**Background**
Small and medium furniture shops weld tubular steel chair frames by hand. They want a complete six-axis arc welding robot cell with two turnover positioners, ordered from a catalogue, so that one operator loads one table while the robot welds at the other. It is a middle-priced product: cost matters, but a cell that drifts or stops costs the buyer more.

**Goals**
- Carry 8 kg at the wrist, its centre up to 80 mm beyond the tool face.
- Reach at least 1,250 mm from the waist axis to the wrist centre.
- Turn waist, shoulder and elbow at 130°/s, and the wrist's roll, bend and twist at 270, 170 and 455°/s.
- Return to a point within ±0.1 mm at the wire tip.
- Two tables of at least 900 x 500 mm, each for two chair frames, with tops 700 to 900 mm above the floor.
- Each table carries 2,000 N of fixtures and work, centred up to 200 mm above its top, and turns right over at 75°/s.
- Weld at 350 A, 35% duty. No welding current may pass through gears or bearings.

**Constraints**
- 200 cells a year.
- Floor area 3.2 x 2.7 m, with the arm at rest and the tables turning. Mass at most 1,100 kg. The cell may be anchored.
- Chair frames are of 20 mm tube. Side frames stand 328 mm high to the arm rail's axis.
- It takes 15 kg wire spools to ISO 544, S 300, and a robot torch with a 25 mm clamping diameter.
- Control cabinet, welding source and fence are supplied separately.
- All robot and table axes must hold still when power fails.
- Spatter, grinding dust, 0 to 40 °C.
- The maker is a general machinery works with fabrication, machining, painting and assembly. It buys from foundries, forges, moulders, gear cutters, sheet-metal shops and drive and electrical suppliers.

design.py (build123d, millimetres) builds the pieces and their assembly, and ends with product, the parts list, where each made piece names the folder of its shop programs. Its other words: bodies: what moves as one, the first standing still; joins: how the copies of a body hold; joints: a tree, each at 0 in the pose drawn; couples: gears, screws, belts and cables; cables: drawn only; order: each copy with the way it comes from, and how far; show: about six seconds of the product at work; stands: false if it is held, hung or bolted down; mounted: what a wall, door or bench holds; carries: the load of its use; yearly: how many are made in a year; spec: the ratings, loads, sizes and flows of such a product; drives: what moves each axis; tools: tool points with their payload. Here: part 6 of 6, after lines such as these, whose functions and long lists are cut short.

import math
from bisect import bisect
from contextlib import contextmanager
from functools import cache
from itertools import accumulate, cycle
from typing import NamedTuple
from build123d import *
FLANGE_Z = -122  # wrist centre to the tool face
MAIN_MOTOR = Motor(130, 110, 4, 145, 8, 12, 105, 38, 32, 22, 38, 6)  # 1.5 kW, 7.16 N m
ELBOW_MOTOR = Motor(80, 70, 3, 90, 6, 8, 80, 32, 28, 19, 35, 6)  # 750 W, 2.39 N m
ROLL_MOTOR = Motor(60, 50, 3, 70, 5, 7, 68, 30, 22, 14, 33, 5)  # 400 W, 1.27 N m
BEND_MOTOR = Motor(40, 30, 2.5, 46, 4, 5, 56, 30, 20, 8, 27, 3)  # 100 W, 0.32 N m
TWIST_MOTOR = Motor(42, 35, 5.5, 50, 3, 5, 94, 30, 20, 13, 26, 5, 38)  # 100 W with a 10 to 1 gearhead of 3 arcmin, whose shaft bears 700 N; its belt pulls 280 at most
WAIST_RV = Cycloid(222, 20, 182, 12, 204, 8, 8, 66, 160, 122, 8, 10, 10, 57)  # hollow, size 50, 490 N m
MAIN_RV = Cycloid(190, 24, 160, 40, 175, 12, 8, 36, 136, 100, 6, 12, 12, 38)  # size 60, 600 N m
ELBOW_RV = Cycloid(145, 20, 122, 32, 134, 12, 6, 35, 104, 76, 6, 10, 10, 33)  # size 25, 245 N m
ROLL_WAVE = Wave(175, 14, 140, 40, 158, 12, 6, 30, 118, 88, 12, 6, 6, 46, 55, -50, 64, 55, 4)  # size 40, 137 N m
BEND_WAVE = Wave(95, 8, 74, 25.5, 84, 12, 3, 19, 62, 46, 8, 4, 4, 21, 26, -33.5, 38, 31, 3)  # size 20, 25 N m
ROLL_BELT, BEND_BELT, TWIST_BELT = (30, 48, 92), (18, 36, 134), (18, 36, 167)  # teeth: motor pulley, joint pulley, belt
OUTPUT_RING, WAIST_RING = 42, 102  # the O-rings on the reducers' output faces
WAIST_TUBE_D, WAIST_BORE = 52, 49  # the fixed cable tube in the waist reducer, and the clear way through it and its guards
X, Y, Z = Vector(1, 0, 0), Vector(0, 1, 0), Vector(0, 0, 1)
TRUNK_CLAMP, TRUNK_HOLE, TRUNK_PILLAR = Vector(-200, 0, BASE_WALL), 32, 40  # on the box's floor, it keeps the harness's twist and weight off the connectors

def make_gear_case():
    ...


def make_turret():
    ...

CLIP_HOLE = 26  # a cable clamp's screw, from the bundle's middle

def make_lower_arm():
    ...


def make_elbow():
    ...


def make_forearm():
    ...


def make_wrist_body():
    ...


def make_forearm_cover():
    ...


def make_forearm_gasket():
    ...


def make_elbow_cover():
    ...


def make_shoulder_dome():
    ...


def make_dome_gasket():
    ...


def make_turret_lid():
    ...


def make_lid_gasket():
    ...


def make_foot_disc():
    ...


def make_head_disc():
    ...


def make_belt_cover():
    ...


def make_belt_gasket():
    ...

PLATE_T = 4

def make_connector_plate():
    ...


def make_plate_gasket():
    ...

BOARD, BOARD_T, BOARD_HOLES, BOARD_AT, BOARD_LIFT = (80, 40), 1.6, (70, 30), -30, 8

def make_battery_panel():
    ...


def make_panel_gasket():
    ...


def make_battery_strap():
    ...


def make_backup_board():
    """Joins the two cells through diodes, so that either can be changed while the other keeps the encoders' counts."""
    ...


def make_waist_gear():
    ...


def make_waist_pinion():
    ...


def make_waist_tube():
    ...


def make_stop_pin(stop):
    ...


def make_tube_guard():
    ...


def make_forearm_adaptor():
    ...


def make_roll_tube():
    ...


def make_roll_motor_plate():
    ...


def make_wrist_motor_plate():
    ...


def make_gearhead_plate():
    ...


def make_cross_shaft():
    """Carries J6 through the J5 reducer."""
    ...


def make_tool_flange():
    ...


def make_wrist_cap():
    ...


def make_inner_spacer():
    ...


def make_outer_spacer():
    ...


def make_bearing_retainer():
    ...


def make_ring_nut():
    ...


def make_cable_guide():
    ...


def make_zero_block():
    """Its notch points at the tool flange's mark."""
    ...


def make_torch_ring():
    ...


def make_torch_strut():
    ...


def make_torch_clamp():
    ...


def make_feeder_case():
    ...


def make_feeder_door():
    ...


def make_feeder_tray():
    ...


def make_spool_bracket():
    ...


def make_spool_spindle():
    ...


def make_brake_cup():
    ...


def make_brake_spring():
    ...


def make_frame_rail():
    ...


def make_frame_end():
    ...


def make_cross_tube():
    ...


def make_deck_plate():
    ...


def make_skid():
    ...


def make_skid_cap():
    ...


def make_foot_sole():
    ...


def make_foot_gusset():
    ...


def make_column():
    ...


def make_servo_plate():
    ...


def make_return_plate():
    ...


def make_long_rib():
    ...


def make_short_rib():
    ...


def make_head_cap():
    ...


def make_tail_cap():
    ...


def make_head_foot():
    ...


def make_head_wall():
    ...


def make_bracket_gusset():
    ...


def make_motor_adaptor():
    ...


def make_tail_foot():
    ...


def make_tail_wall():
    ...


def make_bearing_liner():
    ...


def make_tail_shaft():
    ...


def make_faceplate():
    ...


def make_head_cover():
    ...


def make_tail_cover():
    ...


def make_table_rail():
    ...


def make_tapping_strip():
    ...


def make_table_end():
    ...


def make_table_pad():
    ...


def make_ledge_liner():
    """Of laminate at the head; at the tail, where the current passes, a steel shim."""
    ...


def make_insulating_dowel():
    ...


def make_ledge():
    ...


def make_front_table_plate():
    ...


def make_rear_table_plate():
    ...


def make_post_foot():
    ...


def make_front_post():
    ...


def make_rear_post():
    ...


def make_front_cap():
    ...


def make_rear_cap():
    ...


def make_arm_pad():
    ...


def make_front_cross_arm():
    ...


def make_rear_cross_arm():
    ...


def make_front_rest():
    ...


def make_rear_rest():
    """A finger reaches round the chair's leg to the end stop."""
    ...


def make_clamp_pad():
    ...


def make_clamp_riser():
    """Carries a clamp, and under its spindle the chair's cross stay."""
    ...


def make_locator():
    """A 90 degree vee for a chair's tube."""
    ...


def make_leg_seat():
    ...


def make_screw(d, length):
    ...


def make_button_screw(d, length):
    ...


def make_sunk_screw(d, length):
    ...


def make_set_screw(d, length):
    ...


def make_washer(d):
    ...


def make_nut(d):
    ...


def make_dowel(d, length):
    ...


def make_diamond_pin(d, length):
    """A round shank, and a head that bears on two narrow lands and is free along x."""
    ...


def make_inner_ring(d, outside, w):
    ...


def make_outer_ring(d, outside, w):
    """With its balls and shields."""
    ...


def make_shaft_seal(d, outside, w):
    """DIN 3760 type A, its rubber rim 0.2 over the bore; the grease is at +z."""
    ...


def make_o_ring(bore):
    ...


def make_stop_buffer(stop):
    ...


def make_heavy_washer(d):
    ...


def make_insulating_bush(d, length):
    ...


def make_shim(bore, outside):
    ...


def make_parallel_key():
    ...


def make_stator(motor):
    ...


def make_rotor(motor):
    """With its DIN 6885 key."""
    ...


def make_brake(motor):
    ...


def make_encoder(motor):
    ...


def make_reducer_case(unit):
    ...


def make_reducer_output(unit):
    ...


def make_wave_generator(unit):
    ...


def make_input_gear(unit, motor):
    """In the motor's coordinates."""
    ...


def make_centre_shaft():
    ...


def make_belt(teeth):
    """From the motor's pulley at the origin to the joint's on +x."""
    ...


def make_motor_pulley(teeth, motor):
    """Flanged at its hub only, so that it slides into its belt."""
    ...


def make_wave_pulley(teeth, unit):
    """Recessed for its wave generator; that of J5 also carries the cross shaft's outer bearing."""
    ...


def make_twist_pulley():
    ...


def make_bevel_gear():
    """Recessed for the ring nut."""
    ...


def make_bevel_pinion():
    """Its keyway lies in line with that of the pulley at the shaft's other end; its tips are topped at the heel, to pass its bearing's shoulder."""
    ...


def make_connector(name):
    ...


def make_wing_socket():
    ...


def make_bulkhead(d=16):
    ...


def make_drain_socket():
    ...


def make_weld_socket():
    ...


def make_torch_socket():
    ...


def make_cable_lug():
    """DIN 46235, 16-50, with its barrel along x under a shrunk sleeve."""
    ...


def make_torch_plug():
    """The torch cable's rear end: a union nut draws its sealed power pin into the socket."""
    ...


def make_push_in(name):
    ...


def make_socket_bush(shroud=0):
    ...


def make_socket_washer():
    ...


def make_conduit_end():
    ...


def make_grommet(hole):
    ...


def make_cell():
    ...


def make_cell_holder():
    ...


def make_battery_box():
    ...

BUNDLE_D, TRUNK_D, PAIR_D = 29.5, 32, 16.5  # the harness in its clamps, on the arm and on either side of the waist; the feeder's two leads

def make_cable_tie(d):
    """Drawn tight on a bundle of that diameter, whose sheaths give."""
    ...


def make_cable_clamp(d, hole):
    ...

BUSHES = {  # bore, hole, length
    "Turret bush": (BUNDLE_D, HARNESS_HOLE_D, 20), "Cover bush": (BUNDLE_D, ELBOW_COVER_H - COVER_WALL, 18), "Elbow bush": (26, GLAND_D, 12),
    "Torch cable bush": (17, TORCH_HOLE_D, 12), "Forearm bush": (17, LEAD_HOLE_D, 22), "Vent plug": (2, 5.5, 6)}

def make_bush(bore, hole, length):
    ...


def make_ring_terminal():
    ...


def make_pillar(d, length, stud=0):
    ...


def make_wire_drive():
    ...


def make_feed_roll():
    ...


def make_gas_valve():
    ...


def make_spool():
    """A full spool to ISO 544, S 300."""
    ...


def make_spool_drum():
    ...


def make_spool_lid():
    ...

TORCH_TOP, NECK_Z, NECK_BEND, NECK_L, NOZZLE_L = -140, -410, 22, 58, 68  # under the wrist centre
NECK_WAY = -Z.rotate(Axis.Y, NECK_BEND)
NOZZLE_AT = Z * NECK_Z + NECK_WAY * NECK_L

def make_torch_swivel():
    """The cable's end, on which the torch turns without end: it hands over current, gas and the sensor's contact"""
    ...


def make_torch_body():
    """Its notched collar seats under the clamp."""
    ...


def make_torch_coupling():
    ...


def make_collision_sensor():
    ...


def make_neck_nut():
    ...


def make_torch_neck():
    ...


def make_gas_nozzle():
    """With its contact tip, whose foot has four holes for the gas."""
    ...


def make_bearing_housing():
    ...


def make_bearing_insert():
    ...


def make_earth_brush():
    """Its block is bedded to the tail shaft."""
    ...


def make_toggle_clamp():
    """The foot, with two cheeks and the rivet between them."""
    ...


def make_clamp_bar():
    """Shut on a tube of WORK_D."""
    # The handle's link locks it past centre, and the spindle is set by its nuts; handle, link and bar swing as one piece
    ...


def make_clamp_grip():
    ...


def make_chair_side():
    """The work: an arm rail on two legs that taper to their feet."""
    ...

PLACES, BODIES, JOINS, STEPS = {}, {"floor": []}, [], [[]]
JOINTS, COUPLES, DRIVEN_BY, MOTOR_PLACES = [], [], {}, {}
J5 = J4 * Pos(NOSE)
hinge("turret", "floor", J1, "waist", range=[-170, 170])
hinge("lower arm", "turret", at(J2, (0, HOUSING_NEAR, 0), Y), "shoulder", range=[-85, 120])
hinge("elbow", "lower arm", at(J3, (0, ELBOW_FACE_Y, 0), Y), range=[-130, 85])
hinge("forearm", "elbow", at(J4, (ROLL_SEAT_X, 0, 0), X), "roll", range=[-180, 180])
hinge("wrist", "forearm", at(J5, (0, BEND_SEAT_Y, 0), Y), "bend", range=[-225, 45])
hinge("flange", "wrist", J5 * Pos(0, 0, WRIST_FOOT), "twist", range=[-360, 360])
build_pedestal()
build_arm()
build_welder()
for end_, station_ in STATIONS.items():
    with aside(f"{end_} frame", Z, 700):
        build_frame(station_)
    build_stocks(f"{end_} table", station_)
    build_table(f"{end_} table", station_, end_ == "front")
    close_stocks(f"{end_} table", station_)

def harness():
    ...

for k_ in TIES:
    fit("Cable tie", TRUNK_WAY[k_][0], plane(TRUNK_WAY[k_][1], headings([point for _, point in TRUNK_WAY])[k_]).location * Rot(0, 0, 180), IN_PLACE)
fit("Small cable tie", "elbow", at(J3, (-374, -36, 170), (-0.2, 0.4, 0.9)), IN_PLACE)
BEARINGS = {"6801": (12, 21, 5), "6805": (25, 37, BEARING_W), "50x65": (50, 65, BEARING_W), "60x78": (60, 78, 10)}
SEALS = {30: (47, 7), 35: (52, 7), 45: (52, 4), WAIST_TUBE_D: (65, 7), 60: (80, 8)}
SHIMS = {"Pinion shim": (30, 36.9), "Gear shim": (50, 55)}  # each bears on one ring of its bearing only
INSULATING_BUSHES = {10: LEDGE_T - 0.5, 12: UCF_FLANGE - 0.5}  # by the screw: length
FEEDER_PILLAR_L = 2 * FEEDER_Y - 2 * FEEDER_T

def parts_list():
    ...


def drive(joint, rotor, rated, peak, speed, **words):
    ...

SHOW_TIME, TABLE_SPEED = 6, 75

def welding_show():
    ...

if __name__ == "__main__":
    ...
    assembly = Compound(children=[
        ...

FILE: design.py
        *[place * make_stop_pin("Stop") for place in PLACES["Stop pin"]],  # Stop pin
        *[place * make_stop_buffer("Stop") for place in PLACES["Stop buffer"]],  # Stop buffer
        *[place * make_o_ring(WAIST_RING) for place in PLACES["O-ring 102"]],  # O-ring 102
        *[place * make_gear_case() for place in PLACES["Gear case"]],  # Gear case
        *[place * make_o_ring(182) for place in PLACES["O-ring 182"]],  # O-ring 182
        *[place * make_reducer_case(WAIST_RV) for place in PLACES["Waist reducer case"]],  # Waist reducer case
        *[place * make_reducer_output(WAIST_RV) for place in PLACES["Waist reducer output"]],  # Waist reducer output
        *[place * make_centre_shaft() for place in PLACES["Centre shaft"]],  # Centre shaft
        *[place * make_waist_gear() for place in PLACES["Waist gear"]],  # Waist gear
        *[place * make_outer_ring(*BEARINGS["60x78"]) for place in PLACES["Outer ring 60x78"]],  # Outer ring 60x78
        *[place * make_inner_ring(*BEARINGS["60x78"]) for place in PLACES["Inner ring 60x78"]],  # Inner ring 60x78
        *[place * make_shaft_seal(WAIST_TUBE_D, *SEALS[WAIST_TUBE_D]) for place in PLACES["Shaft seal 52"]],  # Shaft seal 52
        *[place * make_o_ring(110) for place in PLACES["O-ring 110"]],  # O-ring 110
        *[place * make_stator(MAIN_MOTOR) for place in PLACES["Main stator"]],  # Main stator

        *[place * make_brake(MAIN_MOTOR) for place in PLACES["Main brake"]],  # Main brake
        *[place * make_encoder(MAIN_MOTOR) for place in PLACES["Main encoder"]],  # Main encoder
        *[place * make_rotor(MAIN_MOTOR) for place in PLACES["Main rotor"]],  # Main rotor
        *[place * make_waist_pinion() for place in PLACES["Waist pinion"]],  # Waist pinion
        *[place * make_turret() for place in PLACES["Turret"]],  # Turret
        *[place * make_shaft_seal(35, *SEALS[35]) for place in PLACES["Shaft seal 35"]],  # Shaft seal 35
        *[place * make_o_ring(160) for place in PLACES["O-ring 160"]],  # O-ring 160
        *[place * make_reducer_case(MAIN_RV) for place in PLACES["Main reducer case"]],  # Main reducer case
        *[place * make_reducer_output(MAIN_RV) for place in PLACES["Main reducer output"]],  # Main reducer output
        *[place * make_input_gear(MAIN_RV, MAIN_MOTOR) for place in PLACES["Main input gear"]],  # Main input gear
        *[place * make_stop_pin("Long stop") for place in PLACES["Long stop pin"]],  # Long stop pin
        *[place * make_stop_buffer("Long stop") for place in PLACES["Long stop buffer"]],  # Long stop buffer
        *[place * make_dome_gasket() for place in PLACES["Dome gasket"]],  # Dome gasket
        *[place * make_shoulder_dome() for place in PLACES["Shoulder dome"]],  # Shoulder dome
        *[place * make_lid_gasket() for place in PLACES["Lid gasket"]],  # Lid gasket
        *[place * make_turret_lid() for place in PLACES["Turret lid"]],  # Turret lid
        *[place * make_wing_socket() for place in PLACES["Wing socket"]],  # Wing socket
        *[place * make_o_ring(WAIST_TUBE_D) for place in PLACES["O-ring 52"]],  # O-ring 52
        *[place * make_waist_tube() for place in PLACES["Waist tube"]],  # Waist tube
        *[place * make_tube_guard() for place in PLACES["Tube guard"]],  # Tube guard
        *[place * make_bush(*BUSHES["Turret bush"]) for place in PLACES["Turret bush"]],  # Turret bush
        *[place * make_pillar(6, TRUNK_PILLAR, 6) for place in PLACES["Clamp pillar"]],  # Clamp pillar
        *[place * make_cable_clamp(TRUNK_D, TRUNK_HOLE) for place in PLACES["Trunk clamp"]],  # Trunk clamp
        *[place * make_plate_gasket() for place in PLACES["Plate gasket"]],  # Plate gasket
        *[place * make_connector_plate() for place in PLACES["Connector plate"]],  # Connector plate
        *[place * make_connector("Connector") for place in PLACES["Connector"]],  # Connector
        *[place * make_connector("Encoder connector") for place in PLACES["Encoder connector"]],  # Encoder connector
        *[place * make_socket_bush(36) for place in PLACES["Weld socket bush"]],  # Weld socket bush
        *[place * make_weld_socket() for place in PLACES["Weld socket"]],  # Weld socket
        *[place * make_socket_washer() for place in PLACES["Socket washer"]],  # Socket washer
        *[place * make_bulkhead() for place in PLACES["Gas socket"]],  # Gas socket
        *[place * make_drain_socket() for place in PLACES["Drain socket"]],  # Drain socket
        *[place * make_push_in("Drain fitting") for place in PLACES["Drain fitting"]],  # Drain fitting
        *[place * make_ring_terminal() for place in PLACES["Ring terminal"]],  # Ring terminal
        *[place * make_panel_gasket() for place in PLACES["Panel gasket"]],  # Panel gasket
        *[place * make_battery_panel() for place in PLACES["Battery panel"]],  # Battery panel
        *[place * make_pillar(3, BOARD_LIFT, PLATE_T) for place in PLACES["Board post"]],  # Board post
        *[place * make_backup_board() for place in PLACES["Backup board"]],  # Backup board
        *[place * make_cell_holder() for place in PLACES["Cell holder"]],  # Cell holder
        *[place * make_cell() for place in PLACES["Cell"]],  # Cell
        *[place * make_battery_strap() for place in PLACES["Battery strap"]],  # Battery strap
        *[place * make_lower_arm() for place in PLACES["Lower arm"]],  # Lower arm
        *[place * make_o_ring(42) for place in PLACES["O-ring 42"]],  # O-ring 42
        *[place * make_elbow() for place in PLACES["Elbow"]],  # Elbow
        *[place * make_shaft_seal(30, *SEALS[30]) for place in PLACES["Shaft seal 30"]],  # Shaft seal 30
        *[place * make_o_ring(122) for place in PLACES["O-ring 122"]],  # O-ring 122
        *[place * make_reducer_case(ELBOW_RV) for place in PLACES["Elbow reducer case"]],  # Elbow reducer case
        *[place * make_reducer_output(ELBOW_RV) for place in PLACES["Elbow reducer output"]],  # Elbow reducer output
        *[place * make_input_gear(ELBOW_RV, ELBOW_MOTOR) for place in PLACES["Elbow input gear"]],  # Elbow input gear
        *[place * make_stator(ELBOW_MOTOR) for place in PLACES["Elbow stator"]],  # Elbow stator
        *[place * make_brake(ELBOW_MOTOR) for place in PLACES["Elbow brake"]],  # Elbow brake
        *[place * make_encoder(ELBOW_MOTOR) for place in PLACES["Elbow encoder"]],  # Elbow encoder
        *[place * make_rotor(ELBOW_MOTOR) for place in PLACES["Elbow rotor"]],  # Elbow rotor
        *[place * make_bush(*BUSHES["Elbow bush"]) for place in PLACES["Elbow bush"]],  # Elbow bush
        *[place * make_bush(*BUSHES["Torch cable bush"]) for place in PLACES["Torch cable bush"]],  # Torch cable bush
        *[place * make_bush(*BUSHES["Vent plug"]) for place in PLACES["Vent plug"]],  # Vent plug
        *[place * make_reducer_case(ROLL_WAVE) for place in PLACES["Roll reducer case"]],  # Roll reducer case
        *[place * make_reducer_output(ROLL_WAVE) for place in PLACES["Roll reducer output"]],  # Roll reducer output
        *[place * make_wave_generator(ROLL_WAVE) for place in PLACES["Roll wave generator"]],  # Roll wave generator
        *[place * make_wave_pulley(ROLL_BELT, ROLL_WAVE) for place in PLACES["Roll pulley"]],  # Roll pulley
        *[place * make_belt(ROLL_BELT) for place in PLACES["Roll belt"]],  # Roll belt
        *[place * make_roll_motor_plate() for place in PLACES["Roll motor plate"]],  # Roll motor plate
        *[place * make_stator(ROLL_MOTOR) for place in PLACES["Roll stator"]],  # Roll stator
        *[place * make_brake(ROLL_MOTOR) for place in PLACES["Roll brake"]],  # Roll brake
        *[place * make_encoder(ROLL_MOTOR) for place in PLACES["Roll encoder"]],  # Roll encoder
        *[place * make_rotor(ROLL_MOTOR) for place in PLACES["Roll rotor"]],  # Roll rotor
        *[place * make_motor_pulley(ROLL_BELT, ROLL_MOTOR) for place in PLACES["Roll motor pulley"]],  # Roll motor pulley
        *[place * make_belt_gasket() for place in PLACES["Belt gasket"]],  # Belt gasket
        *[place * make_belt_cover() for place in PLACES["Belt cover"]],  # Belt cover
        *[place * make_forearm_adaptor() for place in PLACES["Forearm adaptor"]],  # Forearm adaptor
        *[place * make_roll_tube() for place in PLACES["Roll tube"]],  # Roll tube
        *[place * make_bush(*BUSHES["Cover bush"]) for place in PLACES["Cover bush"]],  # Cover bush
        *[place * make_elbow_cover() for place in PLACES["Elbow cover"]],  # Elbow cover
        *[place * make_foot_disc() for place in PLACES["Foot disc"]],  # Foot disc
        *[place * make_head_disc() for place in PLACES["Head disc"]],  # Head disc
        *[place * make_cable_clamp(BUNDLE_D, CLIP_HOLE) for place in PLACES["Cable clamp"]],  # Cable clamp
        *[place * make_forearm() for place in PLACES["Forearm"]],  # Forearm
        *[place * make_bush(*BUSHES["Forearm bush"]) for place in PLACES["Forearm bush"]],  # Forearm bush
        *[place * make_reducer_case(BEND_WAVE) for place in PLACES["Bend reducer case"]],  # Bend reducer case
        *[place * make_reducer_output(BEND_WAVE) for place in PLACES["Bend reducer output"]],  # Bend reducer output
        *[place * make_wave_generator(BEND_WAVE) for place in PLACES["Bend wave generator"]],  # Bend wave generator
        *[place * make_wave_pulley(BEND_BELT, BEND_WAVE) for place in PLACES["Bend pulley"]],  # Bend pulley
        *[place * make_outer_ring(*BEARINGS["6801"]) for place in PLACES["Outer ring 6801"]],  # Outer ring 6801
        *[place * make_inner_ring(*BEARINGS["6801"]) for place in PLACES["Inner ring 6801"]],  # Inner ring 6801
        *[place * make_wrist_body() for place in PLACES["Wrist body"]],  # Wrist body
        *[place * make_cross_shaft() for place in PLACES["Cross shaft"]],  # Cross shaft
        *[place * make_parallel_key() for place in PLACES["Parallel key"]],  # Parallel key
        *[place * make_bevel_pinion() for place in PLACES["Bevel pinion"]],  # Bevel pinion
        *[place * make_outer_ring(*BEARINGS["6805"]) for place in PLACES["Outer ring 6805"]],  # Outer ring 6805
        *[place * make_inner_ring(*BEARINGS["6805"]) for place in PLACES["Inner ring 6805"]],  # Inner ring 6805
        *[place * make_shim(*SHIMS["Pinion shim"]) for place in PLACES["Pinion shim"]],  # Pinion shim
        *[place * make_twist_pulley() for place in PLACES["Twist pulley"]],  # Twist pulley
        *[place * make_o_ring(86) for place in PLACES["O-ring 86"]],  # O-ring 86
        *[place * make_wrist_cap() for place in PLACES["Wrist cap"]],  # Wrist cap
        *[place * make_shaft_seal(60, *SEALS[60]) for place in PLACES["Shaft seal 60"]],  # Shaft seal 60
        *[place * make_outer_ring(*BEARINGS["50x65"]) for place in PLACES["Outer ring 50x65"]],  # Outer ring 50x65
        *[place * make_inner_ring(*BEARINGS["50x65"]) for place in PLACES["Inner ring 50x65"]],  # Inner ring 50x65
        *[place * make_outer_spacer() for place in PLACES["Outer spacer"]],  # Outer spacer
        *[place * make_inner_spacer() for place in PLACES["Inner spacer"]],  # Inner spacer
        *[place * make_bearing_retainer() for place in PLACES["Bearing retainer"]],  # Bearing retainer
        *[place * make_tool_flange() for place in PLACES["Tool flange"]],  # Tool flange
        *[place * make_shim(*SHIMS["Gear shim"]) for place in PLACES["Gear shim"]],  # Gear shim
        *[place * make_bevel_gear() for place in PLACES["Bevel gear"]],  # Bevel gear
        *[place * make_ring_nut() for place in PLACES["Ring nut"]],  # Ring nut
        *[place * make_zero_block() for place in PLACES["Zero block"]],  # Zero block
        *[place * make_shaft_seal(45, *SEALS[45]) for place in PLACES["Shaft seal 45"]],  # Shaft seal 45
        *[place * make_cable_guide() for place in PLACES["Cable guide"]],  # Cable guide
        *[place * make_wrist_motor_plate() for place in PLACES["Wrist motor plate"]],  # Wrist motor plate
        *[place * make_stator(BEND_MOTOR) for place in PLACES["Bend stator"]],  # Bend stator
        *[place * make_brake(BEND_MOTOR) for place in PLACES["Bend brake"]],  # Bend brake
        *[place * make_encoder(BEND_MOTOR) for place in PLACES["Bend encoder"]],  # Bend encoder
        *[place * make_rotor(BEND_MOTOR) for place in PLACES["Bend rotor"]],  # Bend rotor
        *[place * make_motor_pulley(BEND_BELT, BEND_MOTOR) for place in PLACES["Wrist motor pulley"]],  # Wrist motor pulley
        *[place * make_belt(BEND_BELT) for place in PLACES["Bend belt"]],  # Bend belt
        *[place * make_stator(TWIST_MOTOR) for place in PLACES["Twist stator"]],  # Twist stator
        *[place * make_brake(TWIST_MOTOR) for place in PLACES["Twist brake"]],  # Twist brake
        *[place * make_encoder(TWIST_MOTOR) for place in PLACES["Twist encoder"]],  # Twist encoder
        *[place * make_rotor(TWIST_MOTOR) for place in PLACES["Twist rotor"]],  # Twist rotor
        *[place * make_gearhead_plate() for place in PLACES["Gearhead plate"]],  # Gearhead plate
        *[place * make_motor_pulley(TWIST_BELT, TWIST_MOTOR) for place in PLACES["Gearhead pulley"]],  # Gearhead pulley
        *[place * make_belt(TWIST_BELT) for place in PLACES["Twist belt"]],  # Twist belt
        *[place * make_forearm_gasket() for place in PLACES["Forearm gasket"]],  # Forearm gasket
        *[place * make_forearm_cover() for place in PLACES["Forearm cover"]],  # Forearm cover
        *[place * make_torch_ring() for place in PLACES["Torch ring"]],  # Torch ring
        *[place * make_torch_strut() for place in PLACES["Torch strut"]],  # Torch strut
        *[place * make_torch_clamp() for place in PLACES["Torch clamp"]],  # Torch clamp
        *[place * make_torch_body() for place in PLACES["Torch body"]],  # Torch body
        *[place * make_torch_coupling() for place in PLACES["Torch coupling"]],  # Torch coupling
        *[place * make_collision_sensor() for place in PLACES["Collision sensor"]],  # Collision sensor
        *[place * make_neck_nut() for place in PLACES["Neck nut"]],  # Neck nut
        *[place * make_torch_neck() for place in PLACES["Torch neck"]],  # Torch neck
        *[place * make_gas_nozzle() for place in PLACES["Gas nozzle"]],  # Gas nozzle
        *[place * make_torch_swivel() for place in PLACES["Torch swivel"]],  # Torch swivel
        *[place * make_feeder_tray() for place in PLACES["Feeder tray"]],  # Feeder tray
        *[place * make_feeder_case() for place in PLACES["Feeder case"]],  # Feeder case
        *[place * make_pillar(4, FEEDER_PILLAR_L) for place in PLACES["Feeder pillar"]],  # Feeder pillar
        *[place * make_socket_bush() for place in PLACES["Torch socket bush"]],  # Torch socket bush
        *[place * make_torch_socket() for place in PLACES["Torch socket"]],  # Torch socket
        *[place * make_bulkhead() for place in PLACES["Signal socket"]],  # Signal socket
        *[place * make_conduit_end() for place in PLACES["Conduit end"]],  # Conduit end
        *[place * make_push_in("Gas fitting") for place in PLACES["Gas fitting"]],  # Gas fitting
        *[place * make_cable_lug() for place in PLACES["Cable lug"]],  # Cable lug
        *[place * make_torch_plug() for place in PLACES["Torch plug"]],  # Torch plug
        *[place * make_grommet(20) for place in PLACES["Large grommet"]],  # Large grommet
        *[place * make_wire_drive() for place in PLACES["Wire drive"]],  # Wire drive
        *[place * make_feed_roll() for place in PLACES["Feed roll"]],  # Feed roll
        *[place * make_gas_valve() for place in PLACES["Gas valve"]],  # Gas valve
        *[place * make_feeder_door() for place in PLACES["Feeder door"]],  # Feeder door
        *[place * make_spool_bracket() for place in PLACES["Spool bracket"]],  # Spool bracket
        *[place * make_spool_drum() for place in PLACES["Spool drum"]],  # Spool drum
        *[place * make_spool_spindle() for place in PLACES["Spool spindle"]],  # Spool spindle
        *[place * make_spool() for place in PLACES["Spool"]],  # Spool
        *[place * make_brake_cup() for place in PLACES["Brake cup"]],  # Brake cup
        *[place * make_brake_spring() for place in PLACES["Brake spring"]],  # Brake spring
        *[place * make_spool_lid() for place in PLACES["Spool lid"]],  # Spool lid
        *[place * make_frame_rail() for place in PLACES["Frame rail"]],  # Frame rail
        *[place * make_frame_end() for place in PLACES["Frame end"]],  # Frame end
        *[place * make_cross_tube() for place in PLACES["Cross tube"]],  # Cross tube
        *[place * make_deck_plate() for place in PLACES["Deck plate"]],  # Deck plate
        *[place * make_skid() for place in PLACES["Skid"]],  # Skid
        *[place * make_skid_cap() for place in PLACES["Skid cap"]],  # Skid cap
        *[place * make_foot_sole() for place in PLACES["Foot sole"]],  # Foot sole
        *[place * make_foot_gusset() for place in PLACES["Foot gusset"]],  # Foot gusset
        *[place * make_column() for place in PLACES["Column"]],  # Column
        *[place * make_long_rib() for place in PLACES["Long rib"]],  # Long rib
        *[place * make_short_rib() for place in PLACES["Short rib"]],  # Short rib
        *[place * make_head_cap() for place in PLACES["Head cap"]],  # Head cap
        *[place * make_servo_plate() for place in PLACES["Servo plate"]],  # Servo plate
        *[place * make_bulkhead(20) for place in PLACES["Servo socket"]],  # Servo socket
        *[place * make_battery_box() for place in PLACES["Battery box"]],  # Battery box
        *[place * make_tail_cap() for place in PLACES["Tail cap"]],  # Tail cap
        *[place * make_return_plate() for place in PLACES["Return plate"]],  # Return plate
        *[place * make_head_foot() for place in PLACES["Head foot"]],  # Head foot
        *[place * make_head_wall() for place in PLACES["Head wall"]],  # Head wall
        *[place * make_bracket_gusset() for place in PLACES["Bracket gusset"]],  # Bracket gusset
        *[place * make_motor_adaptor() for place in PLACES["Motor adaptor"]],  # Motor adaptor
        *[place * make_faceplate() for place in PLACES["Faceplate"]],  # Faceplate
        *[place * make_ledge() for place in PLACES["Ledge"]],  # Ledge
        *[place * make_tail_foot() for place in PLACES["Tail foot"]],  # Tail foot
        *[place * make_tail_wall() for place in PLACES["Tail wall"]],  # Tail wall
        *[place * make_bearing_liner() for place in PLACES["Bearing liner"]],  # Bearing liner
        *[place * make_bearing_housing() for place in PLACES["Bearing housing"]],  # Bearing housing
        *[place * make_bearing_insert() for place in PLACES["Bearing insert"]],  # Bearing insert
        *[place * make_insulating_bush(12, INSULATING_BUSHES[12]) for place in PLACES["Insulating bush M12"]],  # Insulating bush M12
        *[place * make_earth_brush() for place in PLACES["Earth brush"]],  # Earth brush
        *[place * make_tail_shaft() for place in PLACES["Tail shaft"]],  # Tail shaft
        *[place * make_head_cover() for place in PLACES["Head cover"]],  # Head cover
        *[place * make_tail_cover() for place in PLACES["Tail cover"]],  # Tail cover
        *[place * make_ledge_liner() for place in PLACES["Ledge liner"]],  # Ledge liner
        *[place * make_ledge_liner() for place in PLACES["Ledge shim"]],  # Ledge shim
        *[place * make_table_rail() for place in PLACES["Table rail"]],  # Table rail
        *[place * make_tapping_strip() for place in PLACES["Tapping strip"]],  # Tapping strip
        *[place * make_table_end() for place in PLACES["Table end"]],  # Table end
        *[place * make_table_pad() for place in PLACES["Table pad"]],  # Table pad
        *[place * make_front_table_plate() for place in PLACES["Front table plate"]],  # Front table plate
        *[place * make_insulating_bush(10, INSULATING_BUSHES[10]) for place in PLACES["Insulating bush M10"]],  # Insulating bush M10
        *[place * make_insulating_dowel() for place in PLACES["Insulating dowel"]],  # Insulating dowel
        *[place * make_heavy_washer(10) for place in PLACES["Heavy washer M10"]],  # Heavy washer M10
        *[place * make_heavy_washer(12) for place in PLACES["Heavy washer M12"]],  # Heavy washer M12
        *[place * make_post_foot() for place in PLACES["Post foot"]],  # Post foot
        *[place * make_front_post() for place in PLACES["Front post"]],  # Front post
        *[place * make_front_cap() for place in PLACES["Front cap"]],  # Front cap
        *[place * make_arm_pad() for place in PLACES["Arm pad"]],  # Arm pad
        *[place * make_leg_seat() for place in PLACES["Leg seat"]],  # Leg seat
        *[place * make_front_rest() for place in PLACES["Front rest"]],  # Front rest
        *[place * make_clamp_riser() for place in PLACES["Clamp riser"]],  # Clamp riser
        *[place * make_toggle_clamp() for place in PLACES["Toggle clamp"]],  # Toggle clamp
        *[place * make_clamp_bar() for place in PLACES["Clamp bar"]],  # Clamp bar
        *[place * make_clamp_grip() for place in PLACES["Clamp grip"]],  # Clamp grip
        *[place * make_front_cross_arm() for place in PLACES["Front cross arm"]],  # Front cross arm
        *[place * make_locator() for place in PLACES["Locator"]],  # Locator
        *[place * make_clamp_pad() for place in PLACES["Clamp pad"]],  # Clamp pad
        *[place * make_rear_table_plate() for place in PLACES["Rear table plate"]],  # Rear table plate
        *[place * make_rear_post() for place in PLACES["Rear post"]],  # Rear post
        *[place * make_rear_cap() for place in PLACES["Rear cap"]],  # Rear cap
        *[place * make_rear_rest() for place in PLACES["Rear rest"]],  # Rear rest
        *[place * make_rear_cross_arm() for place in PLACES["Rear cross arm"]],  # Rear cross arm
        *[place * make_chair_side() for place in PLACES["Chair side"]],  # Chair side
        *[place * make_cable_tie(BUNDLE_D) for place in PLACES["Cable tie"]],  # Cable tie
        *[place * make_cable_tie(PAIR_D) for place in PLACES["Small cable tie"]],  # Small cable tie
        *[place * make_button_screw(4, 8) for place in PLACES["Button screw M4x8"]],  # Button screw M4x8
        *[place * make_button_screw(4, 12) for place in PLACES["Button screw M4x12"]],  # Button screw M4x12
        *[place * make_button_screw(5, 10) for place in PLACES["Button screw M5x10"]],  # Button screw M5x10
        *[place * make_button_screw(5, 16) for place in PLACES["Button screw M5x16"]],  # Button screw M5x16
        *[place * make_button_screw(10, 16) for place in PLACES["Button screw M10x16"]],  # Button screw M10x16
        *[place * make_dowel(4, 8) for place in PLACES["Dowel 4x8"]],  # Dowel 4x8
        *[place * make_dowel(4, 20) for place in PLACES["Dowel 4x20"]],  # Dowel 4x20
        *[place * make_dowel(8, 24) for place in PLACES["Dowel 8x24"]],  # Dowel 8x24
        *[place * make_dowel(8, 40) for place in PLACES["Dowel 8x40"]],  # Dowel 8x40
        *[place * make_dowel(12, 24) for place in PLACES["Dowel 12x24"]],  # Dowel 12x24
        *[place * make_diamond_pin(4, 8) for place in PLACES["Diamond pin 4x8"]],  # Diamond pin 4x8
        *[place * make_diamond_pin(6, 12) for place in PLACES["Diamond pin 6x12"]],  # Diamond pin 6x12
        *[place * make_diamond_pin(8, 24) for place in PLACES["Diamond pin 8x24"]],  # Diamond pin 8x24
        *[place * make_diamond_pin(10, 20) for place in PLACES["Diamond pin 10x20"]],  # Diamond pin 10x20
        *[place * make_diamond_pin(12, 24) for place in PLACES["Diamond pin 12x24"]],  # Diamond pin 12x24
        *[place * make_nut(6) for place in PLACES["Nut M6"]],  # Nut M6
        *[place * make_nut(16) for place in PLACES["Nut M16"]],  # Nut M16
        *[place * make_nut(20) for place in PLACES["Nut M20"]],  # Nut M20
        *[place * make_screw(3, 6) for place in PLACES["Screw M3x6"]],  # Screw M3x6
        *[place * make_screw(3, 8) for place in PLACES["Screw M3x8"]],  # Screw M3x8
        *[place * make_screw(3, 10) for place in PLACES["Screw M3x10"]],  # Screw M3x10
        *[place * make_screw(3, 12) for place in PLACES["Screw M3x12"]],  # Screw M3x12
        *[place * make_screw(3, 16) for place in PLACES["Screw M3x16"]],  # Screw M3x16
        *[place * make_screw(4, 8) for place in PLACES["Screw M4x8"]],  # Screw M4x8
        *[place * make_screw(4, 10) for place in PLACES["Screw M4x10"]],  # Screw M4x10
        *[place * make_screw(4, 12) for place in PLACES["Screw M4x12"]],  # Screw M4x12
        *[place * make_screw(4, 16) for place in PLACES["Screw M4x16"]],  # Screw M4x16
        *[place * make_screw(4, 20) for place in PLACES["Screw M4x20"]],  # Screw M4x20
        *[place * make_screw(4, 25) for place in PLACES["Screw M4x25"]],  # Screw M4x25
        *[place * make_screw(4, 35) for place in PLACES["Screw M4x35"]],  # Screw M4x35
        *[place * make_screw(4, 40) for place in PLACES["Screw M4x40"]],  # Screw M4x40
        *[place * make_screw(5, 10) for place in PLACES["Screw M5x10"]],  # Screw M5x10
        *[place * make_screw(5, 12) for place in PLACES["Screw M5x12"]],  # Screw M5x12
        *[place * make_screw(5, 16) for place in PLACES["Screw M5x16"]],  # Screw M5x16
        *[place * make_screw(5, 20) for place in PLACES["Screw M5x20"]],  # Screw M5x20
        *[place * make_screw(5, 25) for place in PLACES["Screw M5x25"]],  # Screw M5x25
        *[place * make_screw(5, 100) for place in PLACES["Screw M5x100"]],  # Screw M5x100
        *[place * make_screw(6, 8) for place in PLACES["Screw M6x8"]],  # Screw M6x8
        *[place * make_screw(6, 10) for place in PLACES["Screw M6x10"]],  # Screw M6x10
        *[place * make_screw(6, 16) for place in PLACES["Screw M6x16"]],  # Screw M6x16
        *[place * make_screw(6, 20) for place in PLACES["Screw M6x20"]],  # Screw M6x20
        *[place * make_screw(6, 25) for place in PLACES["Screw M6x25"]],  # Screw M6x25
        *[place * make_screw(6, 30) for place in PLACES["Screw M6x30"]],  # Screw M6x30
        *[place * make_screw(6, 35) for place in PLACES["Screw M6x35"]],  # Screw M6x35
        *[place * make_screw(8, 20) for place in PLACES["Screw M8x20"]],  # Screw M8x20
        *[place * make_screw(8, 25) for place in PLACES["Screw M8x25"]],  # Screw M8x25
        *[place * make_screw(8, 30) for place in PLACES["Screw M8x30"]],  # Screw M8x30
        *[place * make_screw(8, 35) for place in PLACES["Screw M8x35"]],  # Screw M8x35
        *[place * make_screw(8, 40) for place in PLACES["Screw M8x40"]],  # Screw M8x40
        *[place * make_screw(8, 50) for place in PLACES["Screw M8x50"]],  # Screw M8x50
        *[place * make_screw(10, 25) for place in PLACES["Screw M10x25"]],  # Screw M10x25
        *[place * make_screw(10, 30) for place in PLACES["Screw M10x30"]],  # Screw M10x30
        *[place * make_screw(10, 35) for place in PLACES["Screw M10x35"]],  # Screw M10x35
        *[place * make_screw(12, 30) for place in PLACES["Screw M12x30"]],  # Screw M12x30
        *[place * make_screw(12, 35) for place in PLACES["Screw M12x35"]],  # Screw M12x35
        *[place * make_screw(12, 45) for place in PLACES["Screw M12x45"]],  # Screw M12x45
        *[place * make_screw(16, 40) for place in PLACES["Screw M16x40"]],  # Screw M16x40
        *[place * make_set_screw(4, 5) for place in PLACES["Set screw M4x5"]],  # Set screw M4x5
        *[place * make_set_screw(4, 10) for place in PLACES["Set screw M4x10"]],  # Set screw M4x10
        *[place * make_set_screw(5, 6) for place in PLACES["Set screw M5x6"]],  # Set screw M5x6
        *[place * make_set_screw(6, 6) for place in PLACES["Set screw M6x6"]],  # Set screw M6x6
        *[place * make_set_screw(8, 6) for place in PLACES["Set screw M8x6"]],  # Set screw M8x6
        *[place * make_set_screw(8, 8) for place in PLACES["Set screw M8x8"]],  # Set screw M8x8
        *[place * make_set_screw(10, 10) for place in PLACES["Set screw M10x10"]],  # Set screw M10x10
        *[place * make_sunk_screw(5, 16) for place in PLACES["Sunk screw M5x16"]],  # Sunk screw M5x16
        *[place * make_sunk_screw(5, 25) for place in PLACES["Sunk screw M5x25"]],  # Sunk screw M5x25
        *[place * make_washer(4) for place in PLACES["Washer M4"]],  # Washer M4
        *[place * make_washer(5) for place in PLACES["Washer M5"]],  # Washer M5
        *[place * make_washer(6) for place in PLACES["Washer M6"]],  # Washer M6
        *[place * make_washer(8) for place in PLACES["Washer M8"]],  # Washer M8
        *[place * make_washer(10) for place in PLACES["Washer M10"]],  # Washer M10
        *[place * make_washer(12) for place in PLACES["Washer M12"]],  # Washer M12
        *[place * make_washer(16) for place in PLACES["Washer M16"]],  # Washer M16
    ])

product = {
    "name": "Six-axis arc welding robot cell with two turnover positioners",
    "yearly": 200,
    "pieces": parts_list(),
    "bodies": BODIES,
    "joins": JOINS,
    "joints": JOINTS,
    "couples": COUPLES,
    "drives": [
        # Rated: the motor's torque through the gearing at 65 to 80%, or the reducer's own if that is less. The amplifier limits the twist's peak to what its belt bears.
        drive("waist", "waist", 490, 1225, 130), drive("shoulder", "shoulder", 600, 1500, 130), drive("elbow", "elbow", 230, 600, 130),
        drive("roll", "roll", 68, 200, 270), drive("bend", "bend", 21, 56, 170), drive("twist", "twist", 12, 20, 455, **{"with": "bend"}),
        drive("front table", "front table", 600, 1500, TABLE_SPEED), drive("rear table", "rear table", 600, 1500, TABLE_SPEED),
        {"joint": "feed", "by": DRIVEN_BY["feed"], "rated": 3, "peak": 6, "speed": 1200}],
    "tools": [{"on": "Tool flange-1", "at": list((J5 * Pos(0, 0, FLANGE_Z)).position), "payload_kg": 8}],
    # Supply: the cabinet (3 x 380 V, 4 kVA), the welding source and the cell's fence are left out. The cabinet holds the fuses, one amplifier for each motor,
    #   the 24 V 10 A supply and the safety relay; its emergency stop opens the amplifiers' contactor and drops all brakes.
    # 3 x 220 V from the amplifiers, by the power connector: waist and shoulder 8.5 A (26 peak) on 1.5 mm2, elbow 4.4 A (13) on 1 mm2,
    #   roll 2.8 A (8.5) on 0.75 mm2, bend and twist 1.1 A (3.3) on 0.5 mm2. Each of these cables also has its brake's pair: 24 V, 0.3 to 0.9 A, from the amplifier's brake output.
    # Earth: a core in each motor's cable, to its frame; the stud on the connector plate, and the screw on each column, to the cell's earth bar.
    # 5 V 0.2 A and the data pair of each encoder, from its amplifier, by the encoder connector; 3.6 V 0.2 mA from the backup board (two diodes, 100 ohms) joins them there.
    # Each table: the same motor and encoder cables, from the two unlike sockets on its head column; the battery box behind them joins the encoder's socket.
    # The 1.5 kW motors have flying power leads, whose plugs lie in the turret's tub and under the head covers. The harness is of torsion cable, good for 360 degrees a metre.
    # 24 V 5 A for wire drive and gas valve: power connector, wing socket, feeder lead. The collision sensor's contact, a stop input, comes back by the swivel's
    #   slip rings, two cores of the torch cable and the feeder's signal socket, and from there the same way.
    # Welding current, 350 A at 35% duty and 32 V: weld socket, 50 mm2 cable for 105 C, lug, torch socket, torch plug and cable, swivel; it returns by table, ledge shim,
    #   tail shaft, earth brush and two 35 mm2 cables to the tail column's sockets. Paint is masked on the faces that carry it. Nothing on that way touches earth.
    # Shielding gas, 3 bar: gas socket, hose, valve, tube, gas fitting, torch socket, torch plug and cable.
    # Each cable is drawn as one round sheath, without its cores or its plugs at the motors
    "cables": harness(),
    "order": STEPS[0],
    "stands": False,
    "mounted": ["Floor plate-1", *(f"Foot sole-{k + 1}" for k in range(len(PLACES["Foot sole"])))],
    "show": welding_show(),
    "carries": [{"on": [f"{end} table plate-1"], "newtons": 2000} for end in ("Front", "Rear")],
    "spec": {
        "grams": 1000000,
        "flows": [{"of": "shielding gas", "bar": 0.1, "bore": 2, "in": list((J5 * Pos(0, 0, TORCH_TOP - 2)).position), "out": [round(v, 1) for v in (J5 * Pos(NOZZLE_AT + NECK_WAY * (NOZZLE_L - 4) + Y * 3.8)).position]}]},
}
